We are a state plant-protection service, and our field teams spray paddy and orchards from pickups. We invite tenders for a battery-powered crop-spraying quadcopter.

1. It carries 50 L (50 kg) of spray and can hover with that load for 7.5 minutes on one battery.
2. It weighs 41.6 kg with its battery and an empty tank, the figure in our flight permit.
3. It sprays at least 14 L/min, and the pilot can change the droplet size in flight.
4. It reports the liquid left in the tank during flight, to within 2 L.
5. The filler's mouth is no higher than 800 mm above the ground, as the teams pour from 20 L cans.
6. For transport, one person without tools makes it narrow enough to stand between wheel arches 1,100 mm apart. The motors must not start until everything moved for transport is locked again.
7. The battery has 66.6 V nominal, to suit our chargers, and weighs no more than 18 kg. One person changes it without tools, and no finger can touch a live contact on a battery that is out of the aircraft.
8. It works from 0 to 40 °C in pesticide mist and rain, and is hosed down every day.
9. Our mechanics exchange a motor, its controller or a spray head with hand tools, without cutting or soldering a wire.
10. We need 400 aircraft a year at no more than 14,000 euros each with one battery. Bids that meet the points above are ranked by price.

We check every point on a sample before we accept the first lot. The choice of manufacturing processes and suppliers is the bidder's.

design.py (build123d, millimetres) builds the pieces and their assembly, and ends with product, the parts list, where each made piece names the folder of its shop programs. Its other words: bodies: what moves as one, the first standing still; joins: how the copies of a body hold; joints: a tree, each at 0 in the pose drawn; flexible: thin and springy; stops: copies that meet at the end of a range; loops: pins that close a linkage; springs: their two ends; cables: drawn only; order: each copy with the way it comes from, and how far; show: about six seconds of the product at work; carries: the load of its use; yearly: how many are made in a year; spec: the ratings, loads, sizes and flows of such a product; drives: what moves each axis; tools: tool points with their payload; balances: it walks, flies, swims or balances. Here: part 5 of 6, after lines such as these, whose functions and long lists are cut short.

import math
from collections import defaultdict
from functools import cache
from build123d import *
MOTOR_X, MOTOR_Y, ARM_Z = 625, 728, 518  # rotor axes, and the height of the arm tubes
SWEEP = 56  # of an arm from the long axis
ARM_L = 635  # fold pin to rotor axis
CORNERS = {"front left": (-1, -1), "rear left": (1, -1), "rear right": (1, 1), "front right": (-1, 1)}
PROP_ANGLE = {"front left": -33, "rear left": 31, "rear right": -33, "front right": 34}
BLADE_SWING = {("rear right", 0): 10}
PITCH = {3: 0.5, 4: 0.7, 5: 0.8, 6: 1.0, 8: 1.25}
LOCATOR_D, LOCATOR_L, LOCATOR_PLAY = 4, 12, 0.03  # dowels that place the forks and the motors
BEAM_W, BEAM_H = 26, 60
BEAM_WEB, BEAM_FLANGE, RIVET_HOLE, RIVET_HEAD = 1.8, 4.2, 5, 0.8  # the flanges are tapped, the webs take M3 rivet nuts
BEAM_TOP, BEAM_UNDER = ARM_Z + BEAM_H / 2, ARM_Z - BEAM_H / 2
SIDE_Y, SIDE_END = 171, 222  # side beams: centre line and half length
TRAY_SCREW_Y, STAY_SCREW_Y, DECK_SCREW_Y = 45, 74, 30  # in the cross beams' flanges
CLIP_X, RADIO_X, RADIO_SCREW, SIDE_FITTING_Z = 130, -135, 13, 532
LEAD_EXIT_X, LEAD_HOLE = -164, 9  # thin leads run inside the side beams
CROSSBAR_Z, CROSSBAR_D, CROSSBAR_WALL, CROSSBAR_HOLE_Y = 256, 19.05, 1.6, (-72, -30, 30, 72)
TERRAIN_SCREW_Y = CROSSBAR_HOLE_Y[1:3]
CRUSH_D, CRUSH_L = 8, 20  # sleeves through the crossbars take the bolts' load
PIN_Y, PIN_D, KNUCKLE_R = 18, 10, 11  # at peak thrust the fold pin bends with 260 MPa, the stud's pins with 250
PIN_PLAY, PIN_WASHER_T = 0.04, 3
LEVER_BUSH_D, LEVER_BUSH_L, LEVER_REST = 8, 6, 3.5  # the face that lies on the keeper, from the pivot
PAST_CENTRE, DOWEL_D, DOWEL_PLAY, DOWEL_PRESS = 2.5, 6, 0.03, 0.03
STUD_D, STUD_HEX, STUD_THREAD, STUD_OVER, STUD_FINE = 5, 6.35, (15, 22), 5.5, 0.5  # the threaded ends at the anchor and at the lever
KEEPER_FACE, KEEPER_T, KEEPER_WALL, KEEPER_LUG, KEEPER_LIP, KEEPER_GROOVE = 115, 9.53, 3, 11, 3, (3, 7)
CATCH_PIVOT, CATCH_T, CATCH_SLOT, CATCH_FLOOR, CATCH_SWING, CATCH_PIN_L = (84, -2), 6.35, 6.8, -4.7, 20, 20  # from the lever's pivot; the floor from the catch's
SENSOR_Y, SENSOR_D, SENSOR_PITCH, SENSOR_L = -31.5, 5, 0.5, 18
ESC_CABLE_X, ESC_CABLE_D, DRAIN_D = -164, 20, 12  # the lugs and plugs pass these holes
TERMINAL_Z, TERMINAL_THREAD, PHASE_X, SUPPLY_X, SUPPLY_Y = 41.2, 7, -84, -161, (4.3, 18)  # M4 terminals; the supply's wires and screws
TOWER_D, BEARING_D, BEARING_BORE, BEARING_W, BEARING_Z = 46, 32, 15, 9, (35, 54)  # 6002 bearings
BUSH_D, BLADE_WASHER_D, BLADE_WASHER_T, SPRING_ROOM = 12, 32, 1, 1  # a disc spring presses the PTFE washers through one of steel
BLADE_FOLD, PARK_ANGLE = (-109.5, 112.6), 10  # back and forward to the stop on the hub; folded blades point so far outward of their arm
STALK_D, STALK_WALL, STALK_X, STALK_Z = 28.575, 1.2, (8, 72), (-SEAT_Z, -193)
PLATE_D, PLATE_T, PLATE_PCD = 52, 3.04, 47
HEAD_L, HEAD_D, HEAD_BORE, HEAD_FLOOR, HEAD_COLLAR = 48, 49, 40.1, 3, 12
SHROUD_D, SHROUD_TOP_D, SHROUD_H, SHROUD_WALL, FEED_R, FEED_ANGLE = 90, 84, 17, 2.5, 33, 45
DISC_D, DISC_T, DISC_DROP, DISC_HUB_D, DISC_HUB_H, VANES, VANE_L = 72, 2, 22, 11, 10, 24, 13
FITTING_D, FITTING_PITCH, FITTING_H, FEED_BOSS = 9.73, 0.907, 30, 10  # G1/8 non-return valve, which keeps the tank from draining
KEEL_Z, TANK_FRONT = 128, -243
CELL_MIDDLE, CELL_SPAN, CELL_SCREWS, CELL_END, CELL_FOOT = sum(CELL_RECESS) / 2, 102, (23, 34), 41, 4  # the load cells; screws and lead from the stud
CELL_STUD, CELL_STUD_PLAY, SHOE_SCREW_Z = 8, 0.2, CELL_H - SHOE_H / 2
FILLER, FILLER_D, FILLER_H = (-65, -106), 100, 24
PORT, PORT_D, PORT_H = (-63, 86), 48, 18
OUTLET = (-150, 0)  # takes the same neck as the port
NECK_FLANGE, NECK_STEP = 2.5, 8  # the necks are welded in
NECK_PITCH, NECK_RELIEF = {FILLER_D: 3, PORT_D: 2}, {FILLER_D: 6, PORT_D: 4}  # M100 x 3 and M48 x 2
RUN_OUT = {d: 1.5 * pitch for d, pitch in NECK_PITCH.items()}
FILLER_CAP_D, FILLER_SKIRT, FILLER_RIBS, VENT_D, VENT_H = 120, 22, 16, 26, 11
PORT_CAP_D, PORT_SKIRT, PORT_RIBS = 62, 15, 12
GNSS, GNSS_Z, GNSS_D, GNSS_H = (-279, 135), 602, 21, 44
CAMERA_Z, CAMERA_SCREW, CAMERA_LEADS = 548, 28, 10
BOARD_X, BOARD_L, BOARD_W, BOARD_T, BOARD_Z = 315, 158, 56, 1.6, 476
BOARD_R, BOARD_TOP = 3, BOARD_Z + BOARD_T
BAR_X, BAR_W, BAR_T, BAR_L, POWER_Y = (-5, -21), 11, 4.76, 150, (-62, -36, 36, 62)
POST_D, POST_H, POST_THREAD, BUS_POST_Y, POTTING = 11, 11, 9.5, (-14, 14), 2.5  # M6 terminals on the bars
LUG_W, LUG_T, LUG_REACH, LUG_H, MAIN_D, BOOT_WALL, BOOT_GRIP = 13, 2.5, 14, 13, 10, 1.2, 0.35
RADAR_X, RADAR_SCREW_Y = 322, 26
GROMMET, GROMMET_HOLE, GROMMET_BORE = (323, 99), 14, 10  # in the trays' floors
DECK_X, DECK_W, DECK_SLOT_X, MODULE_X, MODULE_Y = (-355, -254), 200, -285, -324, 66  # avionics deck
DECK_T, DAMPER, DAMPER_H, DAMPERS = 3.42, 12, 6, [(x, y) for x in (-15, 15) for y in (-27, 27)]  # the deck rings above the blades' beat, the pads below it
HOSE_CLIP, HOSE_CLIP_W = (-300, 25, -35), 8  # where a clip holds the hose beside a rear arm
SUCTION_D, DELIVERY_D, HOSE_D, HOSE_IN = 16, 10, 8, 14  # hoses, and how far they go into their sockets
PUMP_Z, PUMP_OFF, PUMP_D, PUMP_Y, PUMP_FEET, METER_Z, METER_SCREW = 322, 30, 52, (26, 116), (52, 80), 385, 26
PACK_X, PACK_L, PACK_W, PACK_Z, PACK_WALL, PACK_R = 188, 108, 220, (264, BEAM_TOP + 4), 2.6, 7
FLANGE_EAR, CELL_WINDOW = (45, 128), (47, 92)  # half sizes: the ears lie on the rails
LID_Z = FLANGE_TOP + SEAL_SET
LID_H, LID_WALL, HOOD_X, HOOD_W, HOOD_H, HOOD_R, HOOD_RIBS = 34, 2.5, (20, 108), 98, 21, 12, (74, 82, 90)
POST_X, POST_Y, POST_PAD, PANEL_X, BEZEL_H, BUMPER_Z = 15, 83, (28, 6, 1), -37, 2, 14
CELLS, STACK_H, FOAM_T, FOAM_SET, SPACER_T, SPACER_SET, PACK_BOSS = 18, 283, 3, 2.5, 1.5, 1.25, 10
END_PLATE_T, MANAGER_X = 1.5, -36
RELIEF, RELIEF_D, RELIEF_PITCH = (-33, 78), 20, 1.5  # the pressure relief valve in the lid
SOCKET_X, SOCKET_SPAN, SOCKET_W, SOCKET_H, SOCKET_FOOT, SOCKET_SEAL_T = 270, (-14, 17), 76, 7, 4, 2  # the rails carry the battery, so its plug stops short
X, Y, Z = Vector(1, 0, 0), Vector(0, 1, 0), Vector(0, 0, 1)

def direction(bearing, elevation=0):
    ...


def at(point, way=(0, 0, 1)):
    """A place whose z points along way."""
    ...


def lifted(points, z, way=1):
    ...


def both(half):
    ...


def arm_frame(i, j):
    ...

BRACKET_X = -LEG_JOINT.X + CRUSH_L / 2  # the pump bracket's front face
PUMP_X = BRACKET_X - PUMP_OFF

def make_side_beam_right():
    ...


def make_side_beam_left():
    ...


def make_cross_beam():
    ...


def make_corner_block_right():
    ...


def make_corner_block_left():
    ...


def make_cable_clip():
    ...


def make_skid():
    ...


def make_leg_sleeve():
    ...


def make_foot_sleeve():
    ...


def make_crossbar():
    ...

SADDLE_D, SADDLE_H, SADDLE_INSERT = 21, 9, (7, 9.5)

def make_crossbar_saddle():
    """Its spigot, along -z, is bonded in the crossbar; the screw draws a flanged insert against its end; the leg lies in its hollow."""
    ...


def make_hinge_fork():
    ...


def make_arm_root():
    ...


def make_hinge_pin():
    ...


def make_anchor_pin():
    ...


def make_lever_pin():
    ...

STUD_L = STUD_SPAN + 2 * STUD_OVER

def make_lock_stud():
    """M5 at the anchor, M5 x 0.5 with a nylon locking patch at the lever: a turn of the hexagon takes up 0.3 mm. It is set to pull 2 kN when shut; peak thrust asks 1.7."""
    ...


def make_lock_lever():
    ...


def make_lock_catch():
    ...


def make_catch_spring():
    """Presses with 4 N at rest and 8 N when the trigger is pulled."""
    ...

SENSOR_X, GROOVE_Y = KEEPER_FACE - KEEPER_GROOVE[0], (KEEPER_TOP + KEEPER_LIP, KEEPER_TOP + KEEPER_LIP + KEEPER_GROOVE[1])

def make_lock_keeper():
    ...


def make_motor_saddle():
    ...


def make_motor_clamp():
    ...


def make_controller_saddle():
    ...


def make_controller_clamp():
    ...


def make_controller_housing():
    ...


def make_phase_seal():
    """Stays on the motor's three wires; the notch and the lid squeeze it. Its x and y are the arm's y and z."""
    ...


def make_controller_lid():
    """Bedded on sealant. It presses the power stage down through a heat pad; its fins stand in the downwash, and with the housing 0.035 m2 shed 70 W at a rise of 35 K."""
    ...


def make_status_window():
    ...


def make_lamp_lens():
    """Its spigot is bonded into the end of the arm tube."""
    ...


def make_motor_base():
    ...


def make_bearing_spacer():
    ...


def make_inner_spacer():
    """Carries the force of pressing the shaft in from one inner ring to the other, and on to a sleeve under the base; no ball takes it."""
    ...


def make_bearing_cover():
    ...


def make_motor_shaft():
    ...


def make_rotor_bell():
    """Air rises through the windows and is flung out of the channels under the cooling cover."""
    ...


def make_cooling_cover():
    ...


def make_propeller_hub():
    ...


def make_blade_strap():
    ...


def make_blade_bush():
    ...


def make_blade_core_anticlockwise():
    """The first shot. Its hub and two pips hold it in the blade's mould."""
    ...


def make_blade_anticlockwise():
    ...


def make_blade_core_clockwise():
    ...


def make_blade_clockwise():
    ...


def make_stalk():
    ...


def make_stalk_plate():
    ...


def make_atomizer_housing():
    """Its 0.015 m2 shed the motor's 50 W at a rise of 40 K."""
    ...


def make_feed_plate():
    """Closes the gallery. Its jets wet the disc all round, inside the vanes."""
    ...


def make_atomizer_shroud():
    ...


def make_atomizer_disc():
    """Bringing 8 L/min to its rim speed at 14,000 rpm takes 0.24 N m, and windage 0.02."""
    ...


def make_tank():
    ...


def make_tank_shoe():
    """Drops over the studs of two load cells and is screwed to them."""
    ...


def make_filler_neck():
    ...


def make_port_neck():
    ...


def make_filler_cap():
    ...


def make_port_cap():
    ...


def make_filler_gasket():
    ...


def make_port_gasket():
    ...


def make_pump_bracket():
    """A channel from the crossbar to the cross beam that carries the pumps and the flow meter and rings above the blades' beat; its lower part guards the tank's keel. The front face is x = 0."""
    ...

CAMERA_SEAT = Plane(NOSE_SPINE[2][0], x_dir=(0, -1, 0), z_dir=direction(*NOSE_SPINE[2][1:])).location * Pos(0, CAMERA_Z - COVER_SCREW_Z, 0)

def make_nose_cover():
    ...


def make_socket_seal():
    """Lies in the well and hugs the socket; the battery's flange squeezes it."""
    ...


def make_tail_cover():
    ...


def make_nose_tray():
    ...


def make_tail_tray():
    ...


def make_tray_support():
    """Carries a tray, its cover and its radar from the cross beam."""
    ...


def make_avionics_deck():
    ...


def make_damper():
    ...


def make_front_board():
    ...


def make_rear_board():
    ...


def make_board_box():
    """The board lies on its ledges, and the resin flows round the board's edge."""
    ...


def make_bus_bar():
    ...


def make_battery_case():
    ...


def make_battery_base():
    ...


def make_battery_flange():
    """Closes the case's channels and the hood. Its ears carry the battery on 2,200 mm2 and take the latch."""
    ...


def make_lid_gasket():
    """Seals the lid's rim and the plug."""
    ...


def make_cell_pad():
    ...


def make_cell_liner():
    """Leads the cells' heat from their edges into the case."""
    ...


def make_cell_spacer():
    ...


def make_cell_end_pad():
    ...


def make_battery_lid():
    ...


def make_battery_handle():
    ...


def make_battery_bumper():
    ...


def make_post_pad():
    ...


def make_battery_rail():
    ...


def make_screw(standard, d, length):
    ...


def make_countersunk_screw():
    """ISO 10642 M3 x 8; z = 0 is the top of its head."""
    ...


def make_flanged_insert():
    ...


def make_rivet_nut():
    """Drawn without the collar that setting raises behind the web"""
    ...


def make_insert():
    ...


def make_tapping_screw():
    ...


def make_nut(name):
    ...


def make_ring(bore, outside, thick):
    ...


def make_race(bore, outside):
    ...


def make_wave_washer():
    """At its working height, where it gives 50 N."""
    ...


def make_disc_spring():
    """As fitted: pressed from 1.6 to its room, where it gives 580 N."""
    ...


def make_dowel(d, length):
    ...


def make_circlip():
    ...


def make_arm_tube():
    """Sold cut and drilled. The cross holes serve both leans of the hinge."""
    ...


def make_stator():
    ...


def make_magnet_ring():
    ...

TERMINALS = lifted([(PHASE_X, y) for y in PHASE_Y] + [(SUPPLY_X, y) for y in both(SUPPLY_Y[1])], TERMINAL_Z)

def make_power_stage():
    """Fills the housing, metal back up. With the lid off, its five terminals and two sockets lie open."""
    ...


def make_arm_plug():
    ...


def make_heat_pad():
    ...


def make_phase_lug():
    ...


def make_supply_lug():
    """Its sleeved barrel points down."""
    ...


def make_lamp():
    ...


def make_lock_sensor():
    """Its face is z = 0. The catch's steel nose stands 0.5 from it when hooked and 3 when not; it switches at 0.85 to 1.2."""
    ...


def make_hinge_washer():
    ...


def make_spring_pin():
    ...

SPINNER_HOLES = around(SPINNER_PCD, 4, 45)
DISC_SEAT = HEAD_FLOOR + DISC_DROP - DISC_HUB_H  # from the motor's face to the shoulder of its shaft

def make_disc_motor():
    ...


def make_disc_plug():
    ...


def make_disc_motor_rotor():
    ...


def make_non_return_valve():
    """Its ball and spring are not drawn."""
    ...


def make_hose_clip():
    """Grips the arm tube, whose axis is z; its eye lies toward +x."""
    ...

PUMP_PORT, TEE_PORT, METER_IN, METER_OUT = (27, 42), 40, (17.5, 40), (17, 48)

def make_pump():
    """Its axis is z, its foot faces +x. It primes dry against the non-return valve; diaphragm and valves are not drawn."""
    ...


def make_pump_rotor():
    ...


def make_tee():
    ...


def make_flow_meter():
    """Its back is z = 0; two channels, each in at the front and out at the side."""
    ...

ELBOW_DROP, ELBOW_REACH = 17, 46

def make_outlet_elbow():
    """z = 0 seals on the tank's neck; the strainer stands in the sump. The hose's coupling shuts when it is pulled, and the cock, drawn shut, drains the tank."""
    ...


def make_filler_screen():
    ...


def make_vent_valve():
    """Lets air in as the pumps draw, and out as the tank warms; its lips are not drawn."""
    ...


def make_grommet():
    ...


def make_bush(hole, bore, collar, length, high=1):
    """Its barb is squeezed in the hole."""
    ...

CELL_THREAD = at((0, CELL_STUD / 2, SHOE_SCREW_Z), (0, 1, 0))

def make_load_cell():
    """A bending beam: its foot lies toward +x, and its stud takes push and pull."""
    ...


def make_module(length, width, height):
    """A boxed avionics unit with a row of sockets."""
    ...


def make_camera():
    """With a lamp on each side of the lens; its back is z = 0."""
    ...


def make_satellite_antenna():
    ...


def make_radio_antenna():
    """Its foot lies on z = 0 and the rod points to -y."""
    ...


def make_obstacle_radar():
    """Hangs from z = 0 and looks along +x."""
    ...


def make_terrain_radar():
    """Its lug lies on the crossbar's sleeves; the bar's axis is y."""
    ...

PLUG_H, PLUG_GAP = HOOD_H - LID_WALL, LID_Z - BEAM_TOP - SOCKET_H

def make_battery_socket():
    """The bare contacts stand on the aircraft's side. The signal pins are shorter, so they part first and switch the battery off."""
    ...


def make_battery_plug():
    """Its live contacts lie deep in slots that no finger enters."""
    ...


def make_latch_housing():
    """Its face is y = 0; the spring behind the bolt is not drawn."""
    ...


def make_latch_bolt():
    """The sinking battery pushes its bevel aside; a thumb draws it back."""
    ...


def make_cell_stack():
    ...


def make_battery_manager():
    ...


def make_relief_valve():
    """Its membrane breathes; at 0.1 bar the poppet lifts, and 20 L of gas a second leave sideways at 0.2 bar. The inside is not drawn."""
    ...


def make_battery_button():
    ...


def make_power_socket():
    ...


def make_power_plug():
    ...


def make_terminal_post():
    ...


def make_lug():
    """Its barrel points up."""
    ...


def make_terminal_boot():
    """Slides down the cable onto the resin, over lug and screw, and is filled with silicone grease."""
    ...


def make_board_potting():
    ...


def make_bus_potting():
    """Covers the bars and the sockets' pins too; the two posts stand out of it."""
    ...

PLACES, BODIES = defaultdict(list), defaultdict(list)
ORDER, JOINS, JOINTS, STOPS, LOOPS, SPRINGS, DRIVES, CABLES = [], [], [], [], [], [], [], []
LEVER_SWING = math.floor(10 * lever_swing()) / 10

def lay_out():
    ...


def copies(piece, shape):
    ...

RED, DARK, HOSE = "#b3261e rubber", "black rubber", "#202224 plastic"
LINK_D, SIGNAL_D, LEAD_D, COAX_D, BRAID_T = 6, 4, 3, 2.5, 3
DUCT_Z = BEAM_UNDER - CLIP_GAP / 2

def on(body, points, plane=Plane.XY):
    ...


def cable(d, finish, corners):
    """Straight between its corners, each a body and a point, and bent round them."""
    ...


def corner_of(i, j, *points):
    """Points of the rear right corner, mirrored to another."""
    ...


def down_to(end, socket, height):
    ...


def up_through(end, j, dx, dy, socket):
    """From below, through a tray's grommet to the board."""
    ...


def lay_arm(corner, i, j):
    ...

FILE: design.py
def lay_side(side, j):
    """What runs along one side beam."""
    rise = corner_of(-1, j, (250, 171, DUCT_Z - 4), (304, 152, DUCT_Z - 6))
    for s in (1, -1):
        y, z = SIDE_Y + 1.6 * s, BEAM_TOP + 6
        way = corner_of(1, j, (CELL_MIDDLE + s * (CELL_END - CELL_SPAN / 2), y, z), (CELL_MIDDLE, y, z), (CELL_MIDDLE, y, ARM_Z), (LEAD_EXIT_X + 2, y, ARM_Z), (LEAD_EXIT_X + 2, y, DUCT_Z - 4))
        way += rise + corner_of(-1, j, (305, 140, 530), (284, 60, 542), (284, 10 + 4 * s, 542), (306, 10 + 4 * s, 542))
        cable(LEAD_D, DARK, way)
    way = corner_of(1, j, (RADIO_X, SIDE_Y + BEAM_W / 2 + RIVET_HEAD, SIDE_FITTING_Z), (RADIO_X, SIDE_Y, SIDE_FITTING_Z), (LEAD_EXIT_X - 3, SIDE_Y, ARM_Z + 4), (LEAD_EXIT_X - 3, SIDE_Y, DUCT_Z - 4))
    y, socket, z = -MODULE_Y + 7 * j, MODULE_X + 21, BEAM_TOP + DECK_T + 6
    cable(COAX_D, DARK, way + rise + corner_of(-1, j, (305, 140, 524)) + on("frame", [(DECK_SLOT_X, y, 524), (DECK_SLOT_X, y, z), (socket, y, z)]))
    y = -MODULE_Y + 11 * j
    cable(COAX_D, DARK, on("frame", [(GNSS[0], j * GNSS[1], GNSS_Z - 9), (GNSS[0], j * GNSS[1], 572), (GNSS[0], y, z), (socket, y, z)]))

    cable(SIGNAL_D, DARK, corner_of(-1, j, (GROMMET[0], GROMMET[1] + 2, PUMP_Z + PUMP_D / 2 - 3)) + up_through(-1, j, 0, 2, f"{side} pump")[1:])
    spout, y, inlet = PUMP_X - PUMP_PORT[1], PUMP_Y[0] + PUMP_PORT[0], (BRACKET_X - METER_IN[1] + HOSE_IN, METER_IN[0], METER_Z)
    cable(DELIVERY_D, HOSE, corner_of(1, j, (spout + HOSE_IN, y, PUMP_Z), (spout - 33, y, PUMP_Z), (spout - 33, *inlet[1:]), inlet))
    x, corner = BRACKET_X - METER_OUT[0], f"rear {side}"
    way = corner_of(1, j, (x, METER_OUT[1] - HOSE_IN, METER_Z), (x, 85, METER_Z), (x + 4, 166, 462), (-225, 179, DUCT_Z), (235, 179, DUCT_Z))
    feed = Vector(STALK_X[1], 0) + direction(-j * FEED_ANGLE) * FEED_R
    way += on(f"{corner} arm", [(50 - ARM_L, -j * 22, -52), (HOSE_CLIP[0], -j * HOSE_CLIP[1], HOSE_CLIP[2]), (30, -j * 27, -48), (feed.X, feed.Y, STALK_Z[1] + 25), (feed.X, feed.Y, STALK_Z[1] - HEAD_L + FITTING_H - HOSE_IN)], arm_frame(1, j))
    cable(HOSE_D, HOSE, way)


def lay_battery():
    cells, manager, y = PACK_Z[0] + STACK_H, PACK_X + MANAGER_X, CELL_WINDOW[1] - 4
    switch, plug = PACK_X + 42, SOCKET_X + SOCKET_SPAN[0] - 4
    for j, colour in ((-1, RED), (1, DARK)):  # flat braids
        cable(BRAID_T, colour, on("battery", [(manager, j * y, cells), (manager, j * y, cells + 24), (manager, j * 50, cells + 24), (manager, j * 50, cells + 12)]))
        cable(BRAID_T, colour, on("battery", [(switch, j * 14, cells + 12), (plug, j * 14, cells + 12)]))
    cable(LEAD_D, DARK, on("battery", [(switch, 29, cells + 12), (plug, 29, cells + 12)]))  # CAN
    cable(COAX_D, DARK, on("battery", [(PACK_X - 20, y, cells), (PACK_X - 20, y, cells + 16), (PACK_X - 20, 62, cells + 16), (PACK_X - 20, 62, cells + 4)]))  # cell taps and thermistors
    cable(LEAD_D, DARK, on("battery", [(manager, 0, cells + 12), (manager, 0, LID_Z + LID_H + BEZEL_H - 6)]))
    out = SOCKET_X + SOCKET_SPAN[1] - MAIN_D / 2
    lug = BOARD_TOP + BAR_T + POST_H
    for colour, x, y in zip((RED, DARK), BAR_X, both(MAIN_D)):
        cable(MAIN_D, colour, on("frame", [(out, y, BEAM_TOP), (BOARD_X + x, 0, lug + LUG_H + 12), (BOARD_X + x, 0, lug + LUG_T)]))
    cable(LEAD_D, DARK, on("frame", [(out, 29, BEAM_TOP), (out, 29, 532)]) + down_to(1, "battery", 522))


def lay_cables():
    for corner, (i, j) in CORNERS.items():
        lay_arm(corner, i, j)
    lay_side("left", -1)
    lay_side("right", 1)
    lay_battery()
    duct = [(328, 95, 530), (304, 143, 528), (303, 152, DUCT_Z - 8), (255, 171, DUCT_Z + 2)]
    for name, j in (("link", -1), ("supply", 1)):
        cable(LINK_D, DARK, down_to(-1, name, 530)[::-1] + corner_of(-1, j, *duct[1:]) + corner_of(1, j, *duct[::-1]) + down_to(1, name, 530))
    for name, y, length, lift in (("flight controller", 5, 46, DAMPER_H), ("throttle", -5, 46, DAMPER_H), ("power module", MODULE_Y, 54, 0), ("receiver", -MODULE_Y, 50, 0)):
        z = BEAM_TOP + DECK_T + lift + 7
        cable(SIGNAL_D, DARK, on("frame", [(MODULE_X + length / 2 - 4, y, z), (DECK_SLOT_X, y, z), (DECK_SLOT_X, y, 525)]) + down_to(-1, name, 505))
    cable(LEAD_D, DARK, on("frame", [(MODULE_X + 18, 0, BEAM_TOP - 6), (DECK_SLOT_X - 7, 0, BEAM_TOP - 6)]) + down_to(-1, "weighing", 505))
    x, z, under = MODULE_X + 19, BEAM_TOP + DECK_T + DAMPER_H + 7, BEAM_TOP - 8  # the flight controller's two feeds
    cable(LEAD_D, DARK, on("frame", [(x + 4, MODULE_Y - 10, z - DAMPER_H), (DECK_SLOT_X, MODULE_Y - 10, z - DAMPER_H), (DECK_SLOT_X, 25, z), (x, 25, z)]))
    cable(LEAD_D, DARK, on("frame", [(x - 3, MODULE_Y - 5, under), (DECK_SLOT_X, MODULE_Y - 5, under - 4), (DECK_SLOT_X, 15, under - 4), (DECK_SLOT_X, 15, z), (x, 15, z)]))
    cable(LEAD_D, DARK, on("frame", [(x - 3, MODULE_Y + 5, under), (DECK_SLOT_X - 7, MODULE_Y + 5, under)]) + down_to(-1, "backup module", 505))
    cable(SIGNAL_D, DARK, on("frame", [(-2.2, 0, 0), (-2.2, 0, -18)], Plane(CAMERA_SEAT)) + down_to(-1, "camera", 505))
    x, y, z = MODULE_X - 25, 8 - MODULE_Y, BEAM_TOP + DECK_T + 7
    cable(SIGNAL_D, DARK, on("frame", [(2.2, 0, 0), (2.2, 0, -15)], Plane(CAMERA_SEAT)) + on("frame", [(x - 16, y, z), (x, y, z)]))  # video
    for end in (-1, 1):
        way = up_through(end, -1, 2.2, -2, "obstacle radar")
        cable(LEAD_D, DARK, corner_of(end, -1, (GROMMET[0] + 2.2, 41, 440)) + way)
    cable(LEAD_D, DARK, corner_of(1, 1, (GROMMET[0], 30, CROSSBAR_Z - 14), (GROMMET[0], 30, CROSSBAR_Z + 20)) + up_through(1, 1, 0, 0, "terrain radar"))
    cable(LEAD_D, DARK, corner_of(1, -1, (BRACKET_X - 14, 17.5, METER_Z + 16), (BRACKET_X - 14, 17.5, METER_Z + 26)) + corner_of(-1, -1, (GROMMET[0] - 6, 75, 416)) + up_through(-1, -1, -2.2, -2, "flow meter"))
    x, z = OUTLET[0], KEEL_Z - PORT_H - ELBOW_DROP
    cable(LEAD_D, DARK, on("frame", [(x, 13, z), (x, 55, z), (-275, 102, 190), (-275, 102, 400), (-GROMMET[0], 102, 420)]) + up_through(-1, 1, 0, -2.5, "liquid sensor"))
    cable(SUCTION_D, HOSE, on("frame", [(x - ELBOW_REACH + HOSE_IN, 0, z), (-250, 0, z), (PUMP_X, 0, 205), (PUMP_X, 0, PUMP_Z - TEE_PORT + HOSE_IN)]))


if __name__ == "__main__":
    lay_out()
    lay_cables()
    assembly = Compound(children=[
        *copies("Side beam left", make_side_beam_left()),  # Side beam left
        *copies("Side beam right", make_side_beam_right()),  # Side beam right
        *copies("Cross beam", make_cross_beam()),  # Cross beam
        *copies("Corner block left", make_corner_block_left()),  # Corner block left
        *copies("Corner block right", make_corner_block_right()),  # Corner block right
        *copies("Cable clip", make_cable_clip()),  # Cable clip
        *copies("Skid", make_skid()),  # Skid
        *copies("Leg sleeve", make_leg_sleeve()),  # Leg sleeve
        *copies("Foot sleeve", make_foot_sleeve()),  # Foot sleeve
        *copies("Crossbar", make_crossbar()),  # Crossbar
        *copies("Crossbar saddle", make_crossbar_saddle()),  # Crossbar saddle
        *copies("Hinge fork", make_hinge_fork()),  # Hinge fork
        *copies("Arm root", make_arm_root()),  # Arm root
        *copies("Hinge pin", make_hinge_pin()),  # Hinge pin
        *copies("Anchor pin", make_anchor_pin()),  # Anchor pin
        *copies("Lever pin", make_lever_pin()),  # Lever pin
        *copies("Lock stud", make_lock_stud()),  # Lock stud
        *copies("Lock lever", make_lock_lever()),  # Lock lever
        *copies("Lock catch", make_lock_catch()),  # Lock catch
        *copies("Catch spring", make_catch_spring()),  # Catch spring
        *copies("Lock keeper", make_lock_keeper()),  # Lock keeper
        *copies("Motor saddle", make_motor_saddle()),  # Motor saddle
        *copies("Motor clamp", make_motor_clamp()),  # Motor clamp
        *copies("Controller saddle", make_controller_saddle()),  # Controller saddle
        *copies("Controller clamp", make_controller_clamp()),  # Controller clamp
        *copies("Controller housing", make_controller_housing()),  # Controller housing
        *copies("Controller lid", make_controller_lid()),  # Controller lid
        *copies("Phase seal", make_phase_seal()),  # Phase seal
        *copies("Status window", make_status_window()),  # Status window
        *copies("Lamp lens", make_lamp_lens()),  # Lamp lens
        *copies("Motor base", make_motor_base()),  # Motor base
        *copies("Bearing spacer", make_bearing_spacer()),  # Bearing spacer
        *copies("Inner spacer", make_inner_spacer()),  # Inner spacer
        *copies("Bearing cover", make_bearing_cover()),  # Bearing cover
        *copies("Motor shaft", make_motor_shaft()),  # Motor shaft
        *copies("Rotor bell", make_rotor_bell()),  # Rotor bell
        *copies("Cooling cover", make_cooling_cover()),  # Cooling cover
        *copies("Propeller hub", make_propeller_hub()),  # Propeller hub
        *copies("Blade strap", make_blade_strap()),  # Blade strap
        *copies("Blade bush", make_blade_bush()),  # Blade bush
        *copies("Blade clockwise", make_blade_clockwise()),  # Blade clockwise
        *copies("Blade anticlockwise", make_blade_anticlockwise()),  # Blade anticlockwise
        *copies("Blade core clockwise", make_blade_core_clockwise()),  # Blade core clockwise
        *copies("Blade core anticlockwise", make_blade_core_anticlockwise()),  # Blade core anticlockwise
        *copies("Stalk", make_stalk()),  # Stalk
        *copies("Stalk plate", make_stalk_plate()),  # Stalk plate
        *copies("Atomizer housing", make_atomizer_housing()),  # Atomizer housing

        *copies("Atomizer shroud", make_atomizer_shroud()),  # Atomizer shroud
        *copies("Feed plate", make_feed_plate()),  # Feed plate
        *copies("Atomizer disc", make_atomizer_disc()),  # Atomizer disc
        *copies("Tank", make_tank()),  # Tank
        *copies("Tank shoe", make_tank_shoe()),  # Tank shoe
        *copies("Filler neck", make_filler_neck()),  # Filler neck
        *copies("Port neck", make_port_neck()),  # Port neck
        *copies("Filler cap", make_filler_cap()),  # Filler cap
        *copies("Port cap", make_port_cap()),  # Port cap
        *copies("Filler gasket", make_filler_gasket()),  # Filler gasket
        *copies("Port gasket", make_port_gasket()),  # Port gasket
        *copies("Pump bracket", make_pump_bracket()),  # Pump bracket
        *copies("Nose cover", make_nose_cover()),  # Nose cover
        *copies("Tail cover", make_tail_cover()),  # Tail cover
        *copies("Socket seal", make_socket_seal()),  # Socket seal
        *copies("Nose tray", make_nose_tray()),  # Nose tray
        *copies("Tail tray", make_tail_tray()),  # Tail tray
        *copies("Tray support", make_tray_support()),  # Tray support
        *copies("Avionics deck", make_avionics_deck()),  # Avionics deck
        *copies("Damper", make_damper()),  # Damper
        *copies("Front board", make_front_board()),  # Front board
        *copies("Rear board", make_rear_board()),  # Rear board
        *copies("Board box", make_board_box()),  # Board box
        *copies("Bus bar", make_bus_bar()),  # Bus bar
        *copies("Battery case", make_battery_case()),  # Battery case
        *copies("Battery base", make_battery_base()),  # Battery base
        *copies("Battery flange", make_battery_flange()),  # Battery flange
        *copies("Lid gasket", make_lid_gasket()),  # Lid gasket
        *copies("Cell pad", make_cell_pad()),  # Cell pad
        *copies("Cell liner", make_cell_liner()),  # Cell liner
        *copies("Cell end pad", make_cell_end_pad()),  # Cell end pad
        *copies("Cell spacer", make_cell_spacer()),  # Cell spacer
        *copies("Battery lid", make_battery_lid()),  # Battery lid
        *copies("Battery handle", make_battery_handle()),  # Battery handle
        *copies("Battery bumper", make_battery_bumper()),  # Battery bumper
        *copies("Post pad", make_post_pad()),  # Post pad
        *copies("Battery rail", make_battery_rail()),  # Battery rail
        *copies("Arm tube", make_arm_tube()),  # Arm tube
        *copies("Stator", make_stator()),  # Stator
        *copies("Magnet ring", make_magnet_ring()),  # Magnet ring
        *copies("Bearing outer ring", make_race(21, BEARING_D)),  # Bearing outer ring
        *copies("Bearing inner ring", make_race(BEARING_BORE, 20.4)),  # Bearing inner ring
        *copies("Circlip", make_circlip()),  # Circlip
        *copies("Wave washer", make_wave_washer()),  # Wave washer
        *copies("Power stage", make_power_stage()),  # Power stage
        *copies("Heat pad", make_heat_pad()),  # Heat pad
        *copies("Phase lug", make_phase_lug()),  # Phase lug
        *copies("Supply lug", make_supply_lug()),  # Supply lug
        *copies("Arm plug", make_arm_plug()),  # Arm plug
        *copies("Lamp", make_lamp()),  # Lamp
        *copies("Lock sensor", make_lock_sensor()),  # Lock sensor
        *copies("Hinge washer", make_hinge_washer()),  # Hinge washer
        *copies("Disc spring", make_disc_spring()),  # Disc spring
        *copies("Blade washer", make_ring(BUSH_D + 0.1, BLADE_WASHER_D, BLADE_WASHER_T)),  # Blade washer
        *copies("Pressure washer", make_ring(BUSH_D + 0.1, BLADE_WASHER_D, BLADE_WASHER_T)),  # Pressure washer
        *copies("Lever dowel", make_dowel(DOWEL_D, 12)),  # Lever dowel
        *copies("Lever bush", make_ring(DOWEL_D + DOWEL_PLAY, LEVER_BUSH_D + DOWEL_PRESS, LEVER_BUSH_L)),  # Lever bush
        *copies("Catch pin", make_dowel(LOCATOR_D, CATCH_PIN_L)),  # Catch pin
        *copies("Locating dowel", make_dowel(LOCATOR_D, LOCATOR_L)),  # Locating dowel
        *copies("Leg stop", make_spring_pin()),  # Leg stop
        *copies("Disc motor", make_disc_motor()),  # Disc motor
        *copies("Disc motor rotor", make_disc_motor_rotor()),  # Disc motor rotor
        *copies("Atomizer plug", make_disc_plug()),  # Atomizer plug
        *copies("Non-return valve", make_non_return_valve()),  # Non-return valve
        *copies("Hose clip", make_hose_clip()),  # Hose clip
        *copies("Pump", make_pump()),  # Pump
        *copies("Pump rotor", make_pump_rotor()),  # Pump rotor
        *copies("Pump tee", make_tee()),  # Pump tee
        *copies("Flow meter", make_flow_meter()),  # Flow meter
        *copies("Outlet elbow", make_outlet_elbow()),  # Outlet elbow
        *copies("Filler screen", make_filler_screen()),  # Filler screen
        *copies("Vent valve", make_vent_valve()),  # Vent valve
        *copies("Grommet", make_grommet()),  # Grommet
        *copies("Lead bush", make_bush(LEAD_HOLE, LEAD_HOLE - 2, LEAD_HOLE + 1.5, 5)),  # Lead bush
        *copies("Wide bush", make_bush(GROMMET_HOLE, GROMMET_BORE, GROMMET_HOLE + 3, 5)),  # Wide bush
        *copies("Cable bush", make_bush(DRAIN_D, SIGNAL_D, GROMMET_HOLE - 0.2, 8, PLATE_T)),  # Cable bush
        *copies("Harness bush", make_bush(ESC_CABLE_D, ESC_CABLE_D - 2.5, ESC_CABLE_D + 2, 10)),  # Harness bush
        *copies("Load cell", make_load_cell()),  # Load cell
        *copies("Flight controller", make_module(46, 72, 18)),  # Flight controller
        *copies("Power module", make_module(54, 40, 15)),  # Power module
        *copies("Backup module", make_module(40, 28, 12)),  # Backup module
        *copies("Receiver", make_module(50, 42, 13)),  # Receiver
        *copies("Weighing module", make_module(44, 50, 12)),  # Weighing module
        *copies("Camera", make_camera()),  # Camera
        *copies("Satellite antenna", make_satellite_antenna()),  # Satellite antenna
        *copies("Radio antenna", make_radio_antenna()),  # Radio antenna
        *copies("Obstacle radar", make_obstacle_radar()),  # Obstacle radar
        *copies("Terrain radar", make_terrain_radar()),  # Terrain radar
        *copies("Battery socket", make_battery_socket()),  # Battery socket
        *copies("Battery plug", make_battery_plug()),  # Battery plug
        *copies("Latch housing", make_latch_housing()),  # Latch housing
        *copies("Latch bolt", make_latch_bolt()),  # Latch bolt
        *copies("Cell stack", make_cell_stack()),  # Cell stack
        *copies("Battery manager", make_battery_manager()),  # Battery manager
        *copies("Battery button", make_battery_button()),  # Battery button
        *copies("Relief valve", make_relief_valve()),  # Relief valve
        *copies("Panel nut M20", make_nut("panel M20")),  # Panel nut M20
        *copies("Power socket", make_power_socket()),  # Power socket
        *copies("Power plug", make_power_plug()),  # Power plug
        *copies("Cable lug", make_lug()),  # Cable lug
        *copies("Terminal post", make_terminal_post()),  # Terminal post
        *copies("Terminal boot", make_terminal_boot()),  # Terminal boot
        *copies("Board potting", make_board_potting()),  # Board potting
        *copies("Bus potting", make_bus_potting()),  # Bus potting
        *copies("Crush sleeve", make_ring(4.3, CRUSH_D, CRUSH_L)),  # Crush sleeve
        *copies("Rivet nut M3", make_rivet_nut()),  # Rivet nut M3
        *copies("Insert M3", make_insert()),  # Insert M3
        *copies("Flanged insert M5", make_flanged_insert()),  # Flanged insert M5
        *copies("Heavy washer M6", make_ring(6.4, 17, PIN_WASHER_T)),  # Heavy washer M6
        *copies("Washer M5", make_ring(5.3, 10, 1)),  # Washer M5
        *copies("Washer M4", make_ring(4.3, 9, 0.8)),  # Washer M4
        *copies("Tapping screw 2.9x9.5", make_tapping_screw()),  # Tapping screw 2.9x9.5
        *copies("Lock nut M4", make_nut("ISO10511 M4")),  # Lock nut M4
        *copies("Lock nut M5", make_nut("ISO7040 M5")),  # Lock nut M5
        *copies("Thin nut M8", make_nut("ISO4035 M8")),  # Thin nut M8
        *copies("Button screw M3x12", make_screw("ISO7380", 3, 12)),  # Button screw M3x12
        *copies("Button screw M3x6", make_screw("ISO7380", 3, 6)),  # Button screw M3x6
        *copies("Button screw M3x8", make_screw("ISO7380", 3, 8)),  # Button screw M3x8
        *copies("Button screw M4x10", make_screw("ISO7380", 4, 10)),  # Button screw M4x10
        *copies("Button screw M4x12", make_screw("ISO7380", 4, 12)),  # Button screw M4x12
        *copies("Button screw M4x20", make_screw("ISO7380", 4, 20)),  # Button screw M4x20
        *copies("Button screw M4x6", make_screw("ISO7380", 4, 6)),  # Button screw M4x6
        *copies("Button screw M4x8", make_screw("ISO7380", 4, 8)),  # Button screw M4x8
        *copies("Button screw M6x10", make_screw("ISO7380", 6, 10)),  # Button screw M6x10
        *copies("Button screw M6x16", make_screw("ISO7380", 6, 16)),  # Button screw M6x16
        *copies("Button screw M8x25", make_screw("ISO7380", 8, 25)),  # Button screw M8x25
        *copies("Countersunk screw M3x8", make_countersunk_screw()),  # Countersunk screw M3x8
        *copies("Cap screw M3x10", make_screw("ISO4762", 3, 10)),  # Cap screw M3x10
        *copies("Cap screw M3x8", make_screw("ISO4762", 3, 8)),  # Cap screw M3x8
        *copies("Cap screw M4x16", make_screw("ISO4762", 4, 16)),  # Cap screw M4x16
        *copies("Cap screw M4x25", make_screw("ISO4762", 4, 25)),  # Cap screw M4x25
        *copies("Cap screw M4x30", make_screw("ISO4762", 4, 30)),  # Cap screw M4x30
        *copies("Cap screw M4x60", make_screw("ISO4762", 4, 60)),  # Cap screw M4x60
        *copies("Cap screw M5x10", make_screw("ISO4762", 5, 10)),  # Cap screw M5x10
        *copies("Cap screw M5x14", make_screw("ISO4762", 5, 14)),  # Cap screw M5x14
        *copies("Cap screw M5x16", make_screw("ISO4762", 5, 16)),  # Cap screw M5x16
        *copies("Cap screw M5x40", make_screw("ISO4762", 5, 40)),  # Cap screw M5x40
        *copies("Cap screw M5x45", make_screw("ISO4762", 5, 45)),  # Cap screw M5x45
        *copies("Cap screw M8x35", make_screw("ISO4762", 8, 35)),  # Cap screw M8x35
    ])

BLACK, GREY, STEEL = "#1b1b1d anodised", "#55575a paint", "stainless steel"
PLASTIC, GREEN, BLADES, WHITE = "#1c1c1e plastic", "#3e9a82 plastic", "#3b3c3f plastic", "#f1f1ee plastic"
PIN_HOLE = (X * PIN_D / 2, X * -PIN_D / 2)


def thread(male, d, pitch, start, end):
    return {"male": male, "d": d, "pitch": pitch, "from": tuple(start), "to": tuple(end)}


def holes(d, places, depth):
    return [thread(False, d, PITCH[d], p.position, (p * Pos(0, 0, -depth)).position) for p in places]


def neck_thread(d, h):
    return [thread(True, d, NECK_PITCH[d], (0, 0, h), (0, 0, NECK_FLANGE + NECK_RELIEF[d]))]


def cap_thread(d, skirt):
    return [thread(False, d, NECK_PITCH[d], (0, 0, -skirt), (0, 0, -RUN_OUT[d]))]


def unit(name, material, finish, grams, threads=()):
    return {"bought": name, "material": material, "finish": finish, "grams": grams, "threads": list(threads)}


SPIN = {f"{corner} rotor": -1 if i == j else 1 for corner, (i, j) in CORNERS.items()}
SPRAY = ("rear left disc", "rear right disc", "left pump", "right pump")


def parked(corner):
    """The hub stands across its arm and both blades lie back along it."""
    i, j = CORNERS[corner]
    arm = math.degrees(math.atan2(j * direction(SWEEP).Y, i * direction(SWEEP).X))
    turn = (arm - 90 + i * j * PARK_ANGLE - PROP_ANGLE[corner] + 180) % 360 - 180
    return {f"{corner} rotor": turn, **{f"{corner} blade {k + 1}": 90 * (2 * k - 1) - BLADE_SWING.get((corner, k), 0) for k in (0, 1)}}


for joint in JOINTS:
    corner, _, kind = joint["name"].rpartition(" ")
    if kind in ("fold", "lock"):
        joint["after"] = {name: value for other in CORNERS for name, value in parked(other).items()}
        joint["after"].update({f"{other} catch": CATCH_SWING for other in CORNERS})
        if corner.startswith("rear"):  # one side is folded at a time, its front arm first: the aircraft then stays well inside its feet
            joint["after"][corner.replace("rear", "front") + " lock"] = LEVER_SWING
PARKED = {name: value + 1080 * SPIN.get(name, 0) for corner in CORNERS for name, value in parked(corner).items()}

product = {
    "name": "Crop-spraying quadcopter, 50 litres",
    "yearly": 400,
    "pieces": {
        "Side beam left": {"folder": "side_beam_left", "material": "aluminium 6061-T6", "finish": BLACK},
        "Side beam right": {"folder": "side_beam_right", "material": "aluminium 6061-T6", "finish": BLACK},
        "Cross beam": {"folder": "cross_beam", "material": "aluminium 6061-T6", "finish": BLACK},
        "Corner block left": {"folder": "corner_block_left", "material": "aluminium 6061-T6", "finish": BLACK},
        "Corner block right": {"folder": "corner_block_right", "material": "aluminium 6061-T6", "finish": BLACK},
        "Cable clip": {"folder": "cable_clip", "material": "aluminium 5052-H32", "finish": GREY},
        "Skid": {"folder": "skid", "material": "aluminium 6061-T6", "finish": "#151517 paint"},
        "Leg sleeve": {"folder": "leg_sleeve", "material": "aluminium 6061-T6", "finish": "aluminium"},
        "Foot sleeve": {"folder": "foot_sleeve", "material": "rubber EPDM", "finish": "#2e3032 rubber"},
        "Crossbar": {"folder": "crossbar", "material": "aluminium 6061-T6", "finish": BLACK},
        "Crossbar saddle": {"folder": "crossbar_saddle", "material": "PA6-GF30", "finish": PLASTIC},
        "Hinge fork": {"folder": "hinge_fork", "material": "aluminium 6061-T6", "finish": BLACK},
        "Arm root": {"folder": "arm_root", "material": "aluminium 6061-T6", "finish": BLACK},
        "Hinge pin": {"folder": "hinge_pin", "material": "alloy steel 42CrMo4", "finish": "nickel"},
        "Anchor pin": {"folder": "anchor_pin", "material": "alloy steel 42CrMo4", "finish": "nickel", "threads": [thread(False, STUD_D, PITCH[STUD_D], *PIN_HOLE)]},
        "Lever pin": {"folder": "lever_pin", "material": "alloy steel 42CrMo4", "finish": "nickel", "threads": [thread(False, STUD_D, STUD_FINE, *PIN_HOLE)]},
        "Lock stud": {"folder": "lock_stud", "material": "alloy steel 42CrMo4", "finish": "nickel", "threads": [thread(True, STUD_D, PITCH[STUD_D], Z * 0, Z * (STUD_THREAD[0] - 2)), thread(True, STUD_D, STUD_FINE, Z * STUD_L, Z * (STUD_L - STUD_THREAD[1] + 2))]},
        "Lock lever": {"folder": "lock_lever", "material": "aluminium 6061-T6", "finish": BLACK},
        "Lock catch": {"folder": "lock_catch", "material": "stainless steel 304", "finish": STEEL},
        "Catch spring": {"folder": "catch_spring", "material": "stainless steel 304", "finish": STEEL},
        "Lock keeper": {"folder": "lock_keeper", "material": "aluminium 6061-T6", "finish": BLACK, "threads": [thread(False, SENSOR_D, SENSOR_PITCH, (SENSOR_X, SENSOR_Y, 0), (KEEPER_FACE - KEEPER_T, SENSOR_Y, 0))]},
        "Motor saddle": {"folder": "motor_saddle", "material": "aluminium 6061-T6", "finish": BLACK},
        "Motor clamp": {"folder": "motor_clamp", "material": "aluminium 6061-T6", "finish": BLACK},
        "Controller saddle": {"folder": "controller_saddle", "material": "aluminium 6061-T6", "finish": BLACK},
        "Controller clamp": {"folder": "controller_clamp", "material": "aluminium 6061-T6", "finish": BLACK},
        "Controller housing": {"folder": "controller_housing", "material": "aluminium 6061-T6", "finish": BLACK},
        "Controller lid": {"folder": "controller_lid", "material": "aluminium 6063-T6", "finish": BLACK},
        "Phase seal": {"folder": "phase_seal", "material": "rubber EPDM", "finish": "black rubber"},
        "Status window": {"folder": "status_window", "material": "acrylic", "finish": "#5b8be0 plastic"},
        "Lamp lens": {"folder": "lamp_lens", "material": "PC", "finish": "#f0f0f2 plastic"},
        "Motor base": {"folder": "motor_base", "material": "aluminium 6061-T6", "finish": BLACK},
        "Bearing spacer": {"folder": "bearing_spacer", "material": "aluminium 6061-T6", "finish": "aluminium"},
        "Inner spacer": {"folder": "inner_spacer", "material": "stainless steel 303", "finish": STEEL},
        "Bearing cover": {"folder": "bearing_cover", "material": "aluminium 5052-H32", "finish": BLACK},
        "Motor shaft": {"folder": "motor_shaft", "material": "stainless steel 303", "finish": STEEL},
        "Rotor bell": {"folder": "rotor_bell", "material": "aluminium 6061-T6", "finish": BLACK},
        "Cooling cover": {"folder": "cooling_cover", "material": "aluminium 5052-H32", "finish": BLACK},
        "Propeller hub": {"folder": "propeller_hub", "material": "aluminium 6061-T6", "finish": BLACK},
        "Blade strap": {"folder": "blade_strap", "material": "aluminium 6061-T6", "finish": BLACK},
        "Blade bush": {"folder": "blade_bush", "material": "alloy steel 42CrMo4", "finish": "nickel"},
        "Blade clockwise": {"folder": "blade_clockwise", "material": "PA6-GF30", "finish": BLADES},
        "Blade anticlockwise": {"folder": "blade_anticlockwise", "material": "PA6-GF30", "finish": BLADES},
        "Blade core clockwise": {"folder": "blade_core_clockwise", "material": "PA6-GF30", "finish": BLADES},
        "Blade core anticlockwise": {"folder": "blade_core_anticlockwise", "material": "PA6-GF30", "finish": BLADES},
        "Stalk": {"folder": "stalk", "material": "aluminium 6061-T6", "finish": "#151517 paint"},
        "Stalk plate": {"folder": "stalk_plate", "material": "aluminium 6061-T6", "finish": "#151517 paint"},
        "Atomizer housing": {"folder": "atomizer_housing", "material": "aluminium 6061-T6", "finish": BLACK},
        "Atomizer shroud": {"folder": "atomizer_shroud", "material": "PA6-GF30", "finish": PLASTIC, "threads": [thread(False, FITTING_D, FITTING_PITCH, (FEED_R, 0, 0), (FEED_R, 0, -FEED_BOSS))]},
        "Feed plate": {"folder": "feed_plate", "material": "stainless steel 316", "finish": STEEL},
        "Atomizer disc": {"folder": "atomizer_disc", "material": "acetal (POM)", "finish": PLASTIC},
        "Tank": {"folder": "tank", "material": "HDPE", "finish": WHITE},
        "Tank shoe": {"folder": "tank_shoe", "material": "HDPE", "finish": PLASTIC},
        "Filler neck": {"folder": "filler_neck", "material": "HDPE", "finish": WHITE, "threads": neck_thread(FILLER_D, FILLER_H)},
        "Port neck": {"folder": "port_neck", "material": "HDPE", "finish": WHITE, "threads": neck_thread(PORT_D, PORT_H)},
        "Filler cap": {"folder": "filler_cap", "material": "PP", "finish": PLASTIC, "threads": cap_thread(FILLER_D, FILLER_SKIRT)},
        "Port cap": {"folder": "port_cap", "material": "PP", "finish": PLASTIC, "threads": cap_thread(PORT_D, PORT_SKIRT)},
        "Filler gasket": {"folder": "filler_gasket", "material": "foam", "finish": "black rubber"},
        "Port gasket": {"folder": "port_gasket", "material": "foam", "finish": "black rubber"},
        "Pump bracket": {"folder": "pump_bracket", "material": "aluminium 5052-H32", "finish": BLACK},
        "Nose cover": {"folder": "nose_cover", "material": "ASA", "finish": GREEN},
        "Tail cover": {"folder": "tail_cover", "material": "ASA", "finish": GREEN},
        "Socket seal": {"folder": "socket_seal", "material": "foam", "finish": "black rubber"},
        "Nose tray": {"folder": "nose_tray", "material": "ASA", "finish": PLASTIC},
        "Tail tray": {"folder": "tail_tray", "material": "ASA", "finish": PLASTIC},
        "Tray support": {"folder": "tray_support", "material": "aluminium 5052-H32", "finish": BLACK},
        "Avionics deck": {"folder": "avionics_deck", "material": "aluminium 5052-H32", "finish": BLACK},
        "Damper": {"folder": "damper", "material": "foam", "finish": "#3a3a3c rubber"},
        "Front board": {"folder": "front_board", "material": "FR4", "finish": "green"},
        "Rear board": {"folder": "rear_board", "material": "FR4", "finish": "green"},
        "Board box": {"folder": "board_box", "material": "PC-ABS V0", "finish": PLASTIC},
        "Bus bar": {"folder": "bus_bar", "material": "copper", "finish": "tin"},
        "Battery case": {"folder": "battery_case", "material": "aluminium 6063-T6", "finish": "#c4c7c4 paint"},
        "Battery base": {"folder": "battery_base", "material": "aluminium 6061-T6", "finish": "#c4c7c4 paint"},
        "Battery flange": {"folder": "battery_flange", "material": "aluminium 6061-T6", "finish": "aluminium"},
        "Lid gasket": {"folder": "lid_gasket", "material": "foam", "finish": "#3a3a3c rubber"},
        "Cell pad": {"folder": "cell_pad", "material": "foam", "finish": "#3a3a3c rubber"},
        "Cell liner": {"folder": "cell_liner", "material": "rubber EPDM", "finish": "#6a6d70 rubber"},
        "Cell end pad": {"folder": "cell_end_pad", "material": "foam", "finish": "#3a3a3c rubber"},
        "Cell spacer": {"folder": "cell_spacer", "material": "foam", "finish": "#3a3a3c rubber"},
        "Battery lid": {"folder": "battery_lid", "material": "PC-ABS V0", "finish": "#d2d3d5 plastic"},
        "Battery handle": {"folder": "battery_handle", "material": "aluminium 6061-T6", "finish": BLACK},
        "Battery bumper": {"folder": "battery_bumper", "material": "rubber EPDM", "finish": "black rubber"},
        "Post pad": {"folder": "post_pad", "material": "rubber EPDM", "finish": "black rubber"},
        "Battery rail": {"folder": "battery_rail", "material": "PA6-GF30", "finish": "#44464a plastic"},
        "Arm tube": unit("roll-wrapped carbon fibre tube 50 x 46 x 668, cut and drilled", "carbon fibre", "#242426 plastic", 310),
        "Stator": unit("frameless outrunner motor 111 x 24, wound stator with 36 slots and rotor ring with 42 magnets, 60 KV, 66.6 V 3400 W", "copper on silicon steel", "copper", 785),
        "Magnet ring": unit("frameless outrunner motor 111 x 24, wound stator with 36 slots and rotor ring with 42 magnets, 60 KV, 66.6 V 3400 W", "steel", "#1b1b1d paint", 293),
        "Bearing outer ring": {"bought": "BEARING 6002"},
        "Bearing inner ring": {"bought": "BEARING 6002"},
        "Circlip": unit("shaft circlip DIN 471 15 x 1, groove 14.3 x 1.1", "spring steel", "blackened spring steel", 0.72),
        "Wave washer": {"bought": "wave spring washer for bearing 6201, 31.6 x 26.4 x 0.4, 50 N", "material": "spring steel", "finish": "bright steel", "grams": 0.744, "flexible": True},  # 6002 has the same bore
        "Power stage": unit("potted brushless speed controller module 108 x 52 x 19 without case, 18S 66.6 V, 100 A continuous, 200 A peak, CAN and PWM, M4 terminals", "FR4", "#22382c plastic", 150, holes(4, TERMINALS, TERMINAL_THREAD)),
        "Heat pad": unit("heat-conducting silicone gap pad 61 x 50 x 1, 5 W/m K, self-adhesive", "silicone", "#6a6d70 rubber", 8),
        "Phase lug": unit("crimp ring lug M4 for 6 mm2", "copper", "tin", 1.8),
        "Supply lug": unit("sleeved crimp ring lug M4 for 6 mm2, 90 degrees", "copper", "tin", 1.8),
        "Arm plug": unit("sealed keyed four-way signal plug, IPX7", "PBT-GF30", PLASTIC, 0.6),
        "Lamp": unit("LED navigation lamp module 12 V 1 W", "aluminium", "white plastic", 9),
        "Lock sensor": unit("flush inductive proximity sensor M5 x 0.5 x 18, 5 V, 1.5 mm range on steel, IP67", "stainless steel", STEEL, 2, [thread(True, SENSOR_D, SENSOR_PITCH, (0, 0, 0), (0, 0, 4 - SENSOR_L))]),
        "Hinge washer": unit("friction washer 10.2 x 22 x 1, bevelled", "phenolic laminate", PLASTIC, 0.4),
        "Disc spring": unit("stainless disc spring 25 x 12.2 x 0.7, 1.6 high when free, 600 N", "stainless spring steel 301", STEEL, 2.05),
        "Blade washer": unit("PTFE washer 12 x 32 x 1", "PTFE", PLASTIC, 1.5),
        "Pressure washer": unit("stainless shim washer 12 x 32 x 1", "stainless steel", STEEL, 5.4),
        "Lever dowel": {"bought": "ISO2338 6x12"},
        "Lever bush": unit("wrapped PTFE-lined plain bush ISO 3547 6 x 8 x 6, bronze back", "bronze", "bronze", 1.1),
        "Catch pin": {"bought": "ISO2338 4x20", "finish": STEEL},
        "Locating dowel": {"bought": "ISO2338 4x12", "finish": STEEL},
        "Leg stop": unit("slotted spring pin ISO 8752 4 x 36, stainless", "stainless spring steel 301", STEEL, 2.2),
        "Disc motor": unit("sealed brushless motor 40 x 44 with driver and socket, 66.6 V 500 W", "aluminium", BLACK, 165, holes(3, lifted(SPINNER_HOLES, 0, -1), 6)),
        "Disc motor rotor": unit("sealed brushless motor 40 x 44 with driver and socket, 66.6 V 500 W", "stainless steel", STEEL, 70, [thread(True, 5, 0.8, (0, 0, 0.3 - DISC_SEAT - DISC_HUB_H - DISC_T), (0, 0, -7.5 - DISC_SEAT - DISC_HUB_H - DISC_T))]),
        "Atomizer plug": unit("sealed keyed three-pole round plug, 11 across, 100 V 10 A, IP67", "PA6", PLASTIC, 2),
        "Non-return valve": unit("non-return valve G1/8 with push-in socket for 8 mm hose, opens at 0.15 bar, FKM seals", "stainless steel", STEEL, 22, [thread(True, FITTING_D, FITTING_PITCH, (0, 0, 0), (0, 0, -6))]),
        "Hose clip": unit("hose clip for a 50 mm tube and an 8 mm hose", "PA6", PLASTIC, 2.7),
        "Pump": unit("self-priming diaphragm pump with brushless motor, 66.6 V 40 W, 8 L/min, 3 bar, FKM seals", "PP", PLASTIC, 340, holes(4, [at((PUMP_OFF, 0, y - PUMP_Y[0]), X) for y in PUMP_FEET], 7)),
        "Pump rotor": unit("self-priming diaphragm pump with brushless motor, 66.6 V 40 W, 8 L/min, 3 bar, FKM seals", "stainless steel", STEEL, 70),
        "Pump tee": unit("tee with two 36 mm O-ring spigots and a push-in socket for 16 mm hose, FKM seals", "PP", PLASTIC, 65),
        "Flow meter": unit("two-channel flow meter 12 V, 0.5 to 10 L/min", "PP", PLASTIC, 90, holes(4, lifted([(x, 0) for x in both(METER_SCREW)], 0, -1), 7)),
        "Outlet elbow": unit("swivelling tank outlet elbow M48 x 2 with strainer, FKM seals, drain cock, self-sealing coupling for 16 mm hose and plug-in liquid sensor", "PP", PLASTIC, 65, [thread(False, PORT_D, NECK_PITCH[PORT_D], (0, 0, PORT_H - 5), (0, 0, 0))]),
        "Filler screen": unit("filler strainer basket 85 x 80, 50 mesh", "PP", "white plastic", 25),
        "Vent valve": unit("two-way tank breather valve for a 10 mm hole, opens at 5 mbar inward and outward", "silicone", "#55585c rubber", 0.7),
        "Grommet": unit("rubber grommet for a 14 mm hole, 14 x 10, 2.5 mm panel", "rubber EPDM", "black rubber", 0.8),
        "Lead bush": unit("rubber cable bush for a 9 mm hole, 9 x 7", "rubber EPDM", "black rubber", 0.2),
        "Wide bush": unit("rubber cable bush for a 14 mm hole, 14 x 10", "rubber EPDM", "black rubber", 0.6),
        "Cable bush": unit("slit silicone cable bush 12 x 4", "silicone", "black rubber", 1),
        "Harness bush": unit("rubber cable bush for a 20 mm hole, 20 x 17.5", "rubber EPDM", "black rubber", 1),
        "Load cell": unit("bending beam load cell 50 kg, push and pull, with 8 mm stud, IP67", "aluminium", BLACK, 20, holes(4, [CELL_THREAD], CELL_STUD)),
        "Flight controller": unit("flight controller with CAN, PWM outputs and two supply inputs, 5 V 3 W, IP67", "aluminium", BLACK, 90),
        "Power module": unit("potted power module, 66.6 V to 12 V 5 A and 5 V 3 A", "aluminium", BLACK, 45),
        "Backup module": unit("potted power module, 66.6 V to 5 V 3 A", "aluminium", BLACK, 22),
        "Receiver": unit("radio and satellite receiver with Ethernet video link, 12 V 4 W, IP67", "aluminium", GREY, 45),
        "Weighing module": unit("potted four-channel load cell amplifier 5 V, CAN", "ABS", PLASTIC, 30),
        "Camera": unit("pilot camera with two lamps, 12 V 10 W, Ethernet video, IP67", "ABS", PLASTIC, 60, holes(3, lifted([(x, 0) for x in both(CAMERA_SCREW)], 0, -1), 7)),
        "Satellite antenna": unit("helical GNSS antenna with M8 stud", "ABS", PLASTIC, 18, [thread(True, 8, 1.25, (0, 0, 0), (0, 0, -9))]),
        "Radio antenna": unit("2.4 GHz rod antenna with foot", "ABS", PLASTIC, 28),
        "Obstacle radar": unit("obstacle radar 1 to 15 m, 12 V 3 W, CAN", "ABS", PLASTIC, 130, holes(4, lifted([(0, y) for y in both(RADAR_SCREW_Y)], 0), 7)),
        "Terrain radar": unit("terrain radar 1 to 30 m, 12 V 2 W, CAN", "ABS", PLASTIC, 110, holes(4, [at((-CRUSH_L / 2, y, 0), X) for y in TERRAIN_SCREW_Y], 8)),
        "Battery socket": unit("sealed battery socket with floating blades, 100 V, 300 A continuous, 600 A peak, and three signal pins", "PBT-GF30 V0", PLASTIC, 95),
        "Battery plug": unit("sealed finger-safe battery plug with recessed contacts, 100 V, 300 A continuous, 600 A peak, and three signal contacts", "PBT-GF30 V0", PLASTIC, 110, holes(4, lifted([(0, y) for y in both(DECK_SCREW_Y)], PLUG_H), 7)),
        "Latch housing": unit("spring slam latch with thumb slide, 5 mm throw, holds 1,500 N", "aluminium", BLACK, 20),
        "Latch bolt": unit("spring slam latch with thumb slide, 5 mm throw, holds 1,500 N", "stainless steel", "blackened steel", 32),
        "Cell stack": unit("18 lithium pouch cells 30 Ah in series, 66.6 V, on a tab board between glass-fibre end plates, with thermistors", "lithium polymer", "aluminium", 11900),
        "Battery manager": unit("potted battery management and protection module 18S, 300 A continuous, 600 A peak, with output switch, fuse, thermistor inputs and CAN", "FR4", "#22382c plastic", 330),
        "Battery button": unit("power switch panel with charge lamps, IP67", "PC", PLASTIC, 6),
        "Relief valve": unit("battery pressure relief valve M20 x 1.5 with breathing membrane and seal, opens at 0.1 bar, IP67", "PA6", "#d2d3d5 plastic", 4, [thread(True, RELIEF_D, RELIEF_PITCH, (0, 0, 0), (0, 0, -8))]),
        "Panel nut M20": unit("panel nut M20 x 1.5, 24 across flats", "PA6", PLASTIC, 0.9, [thread(False, RELIEF_D, RELIEF_PITCH, (0, 0, 0), (0, 0, 4))]),
        "Power socket": unit("sealed keyed two-pole power socket 100 V, 90 A continuous, 150 A peak", "PA6", "#e8801a plastic", 12),
        "Power plug": unit("sealed keyed two-pole power plug 100 V, 90 A continuous, 150 A peak", "PA6", "#e8801a plastic", 14),
        "Cable lug": unit("crimp ring lug M6 for 25 mm2, 90 degrees", "copper", "tin", 11),
        "Terminal post": unit("solder terminal post M6, 11 x 11", "copper", "tin", 7, holes(6, lifted([(0, 0)], POST_H), POST_THREAD)),
        "Terminal boot": unit("insulating boot for an M6 terminal and a 25 mm2 cable", "silicone", "black rubber", 2.6),
        "Board potting": unit("polyurethane potting resin, flame-retardant", "polyurethane resin", "#151517 plastic", 47),
        "Bus potting": unit("polyurethane potting resin, flame-retardant", "polyurethane resin", "#151517 plastic", 60),
        "Crush sleeve": unit("aluminium round spacer M4 x 20, plain, outside 8", "aluminium", "aluminium", 1.93),
        "Rivet nut M3": unit("blind rivet nut M3, flat head, sheet 0.5-2, steel", "zinc steel", "zinc steel", 0.9, holes(3, lifted([(0, 0)], -4.5), 3.7)),
        "Insert M3": {"bought": "INSERT M3x4"},
        "Flanged insert M5": unit("flanged tapered brass heat-set insert M5 x 9.5, 7 across", "brass", "brass", 2, holes(5, lifted([(0, 0)], -SADDLE_INSERT[1], -1), SADDLE_INSERT[1] + 1)),
        "Heavy washer M6": unit("heavy washer DIN 7349 M6, 6.4 x 17 x 3", "stainless steel", STEEL, 4.6),
        "Washer M5": {"bought": "ISO7089 M5"},
        "Washer M4": {"bought": "ISO7089 M4"},
        "Tapping screw 2.9x9.5": {"bought": "TAPPING 2.9x9.5", "finish": "blackened steel"},
        "Lock nut M4": {"bought": "ISO10511 M4"},
        "Lock nut M5": {"bought": "ISO7040 M5"},
        "Thin nut M8": {"bought": "ISO4035 M8"},
        "Button screw M3x12": {"bought": "ISO7380 M3x12", "finish": STEEL},
        "Button screw M3x6": {"bought": "ISO7380 M3x6", "finish": STEEL},
        "Button screw M3x8": {"bought": "ISO7380 M3x8", "finish": STEEL},
        "Button screw M4x10": {"bought": "ISO7380 M4x10", "finish": STEEL},
        "Button screw M4x12": {"bought": "ISO7380 M4x12", "finish": STEEL},
        "Button screw M4x20": {"bought": "ISO7380 M4x20", "finish": STEEL},
        "Button screw M4x6": {"bought": "ISO7380 M4x6", "finish": STEEL},
        "Button screw M4x8": {"bought": "ISO7380 M4x8", "finish": STEEL},
        "Button screw M6x10": {"bought": "ISO7380 M6x10", "finish": STEEL},
        "Button screw M6x16": {"bought": "ISO7380 M6x16", "finish": STEEL},
        "Button screw M8x25": {"bought": "ISO7380 M8x25", "finish": "zinc steel"},  # class 10.9
        "Countersunk screw M3x8": {"bought": "ISO10642 M3x8", "finish": STEEL},
        "Cap screw M3x10": {"bought": "ISO4762 M3x10", "finish": STEEL},
        "Cap screw M3x8": {"bought": "ISO4762 M3x8", "finish": STEEL},
        "Cap screw M4x16": {"bought": "ISO4762 M4x16", "finish": STEEL},
        "Cap screw M4x25": {"bought": "ISO4762 M4x25", "finish": STEEL},
        "Cap screw M4x30": {"bought": "ISO4762 M4x30", "finish": STEEL},
        "Cap screw M4x60": {"bought": "ISO4762 M4x60", "finish": STEEL},
        "Cap screw M5x10": {"bought": "ISO4762 M5x10", "finish": STEEL},
        "Cap screw M5x14": {"bought": "ISO4762 M5x14", "finish": STEEL},
        "Cap screw M5x16": {"bought": "ISO4762 M5x16", "finish": STEEL},
        "Cap screw M5x40": {"bought": "ISO4762 M5x40", "finish": STEEL},
        "Cap screw M5x45": {"bought": "ISO4762 M5x45", "finish": STEEL},
        "Cap screw M8x35": {"bought": "ISO4762 M8x35", "finish": STEEL},
    },
    "bodies": dict(BODIES),
    "joins": JOINS,
    "joints": JOINTS,
    "stops": STOPS,
    "loops": LOOPS,
    "springs": SPRINGS,
    "drives": DRIVES,  # a rotor lifts 230 N at 2,480 rpm and 11.9 N m, and 402 N at 3,270 rpm and 21 N m
    "tools": [{"on": "Tank-1", "at": (-55, 0, 420), "payload_kg": 50}],
    "balances": True,
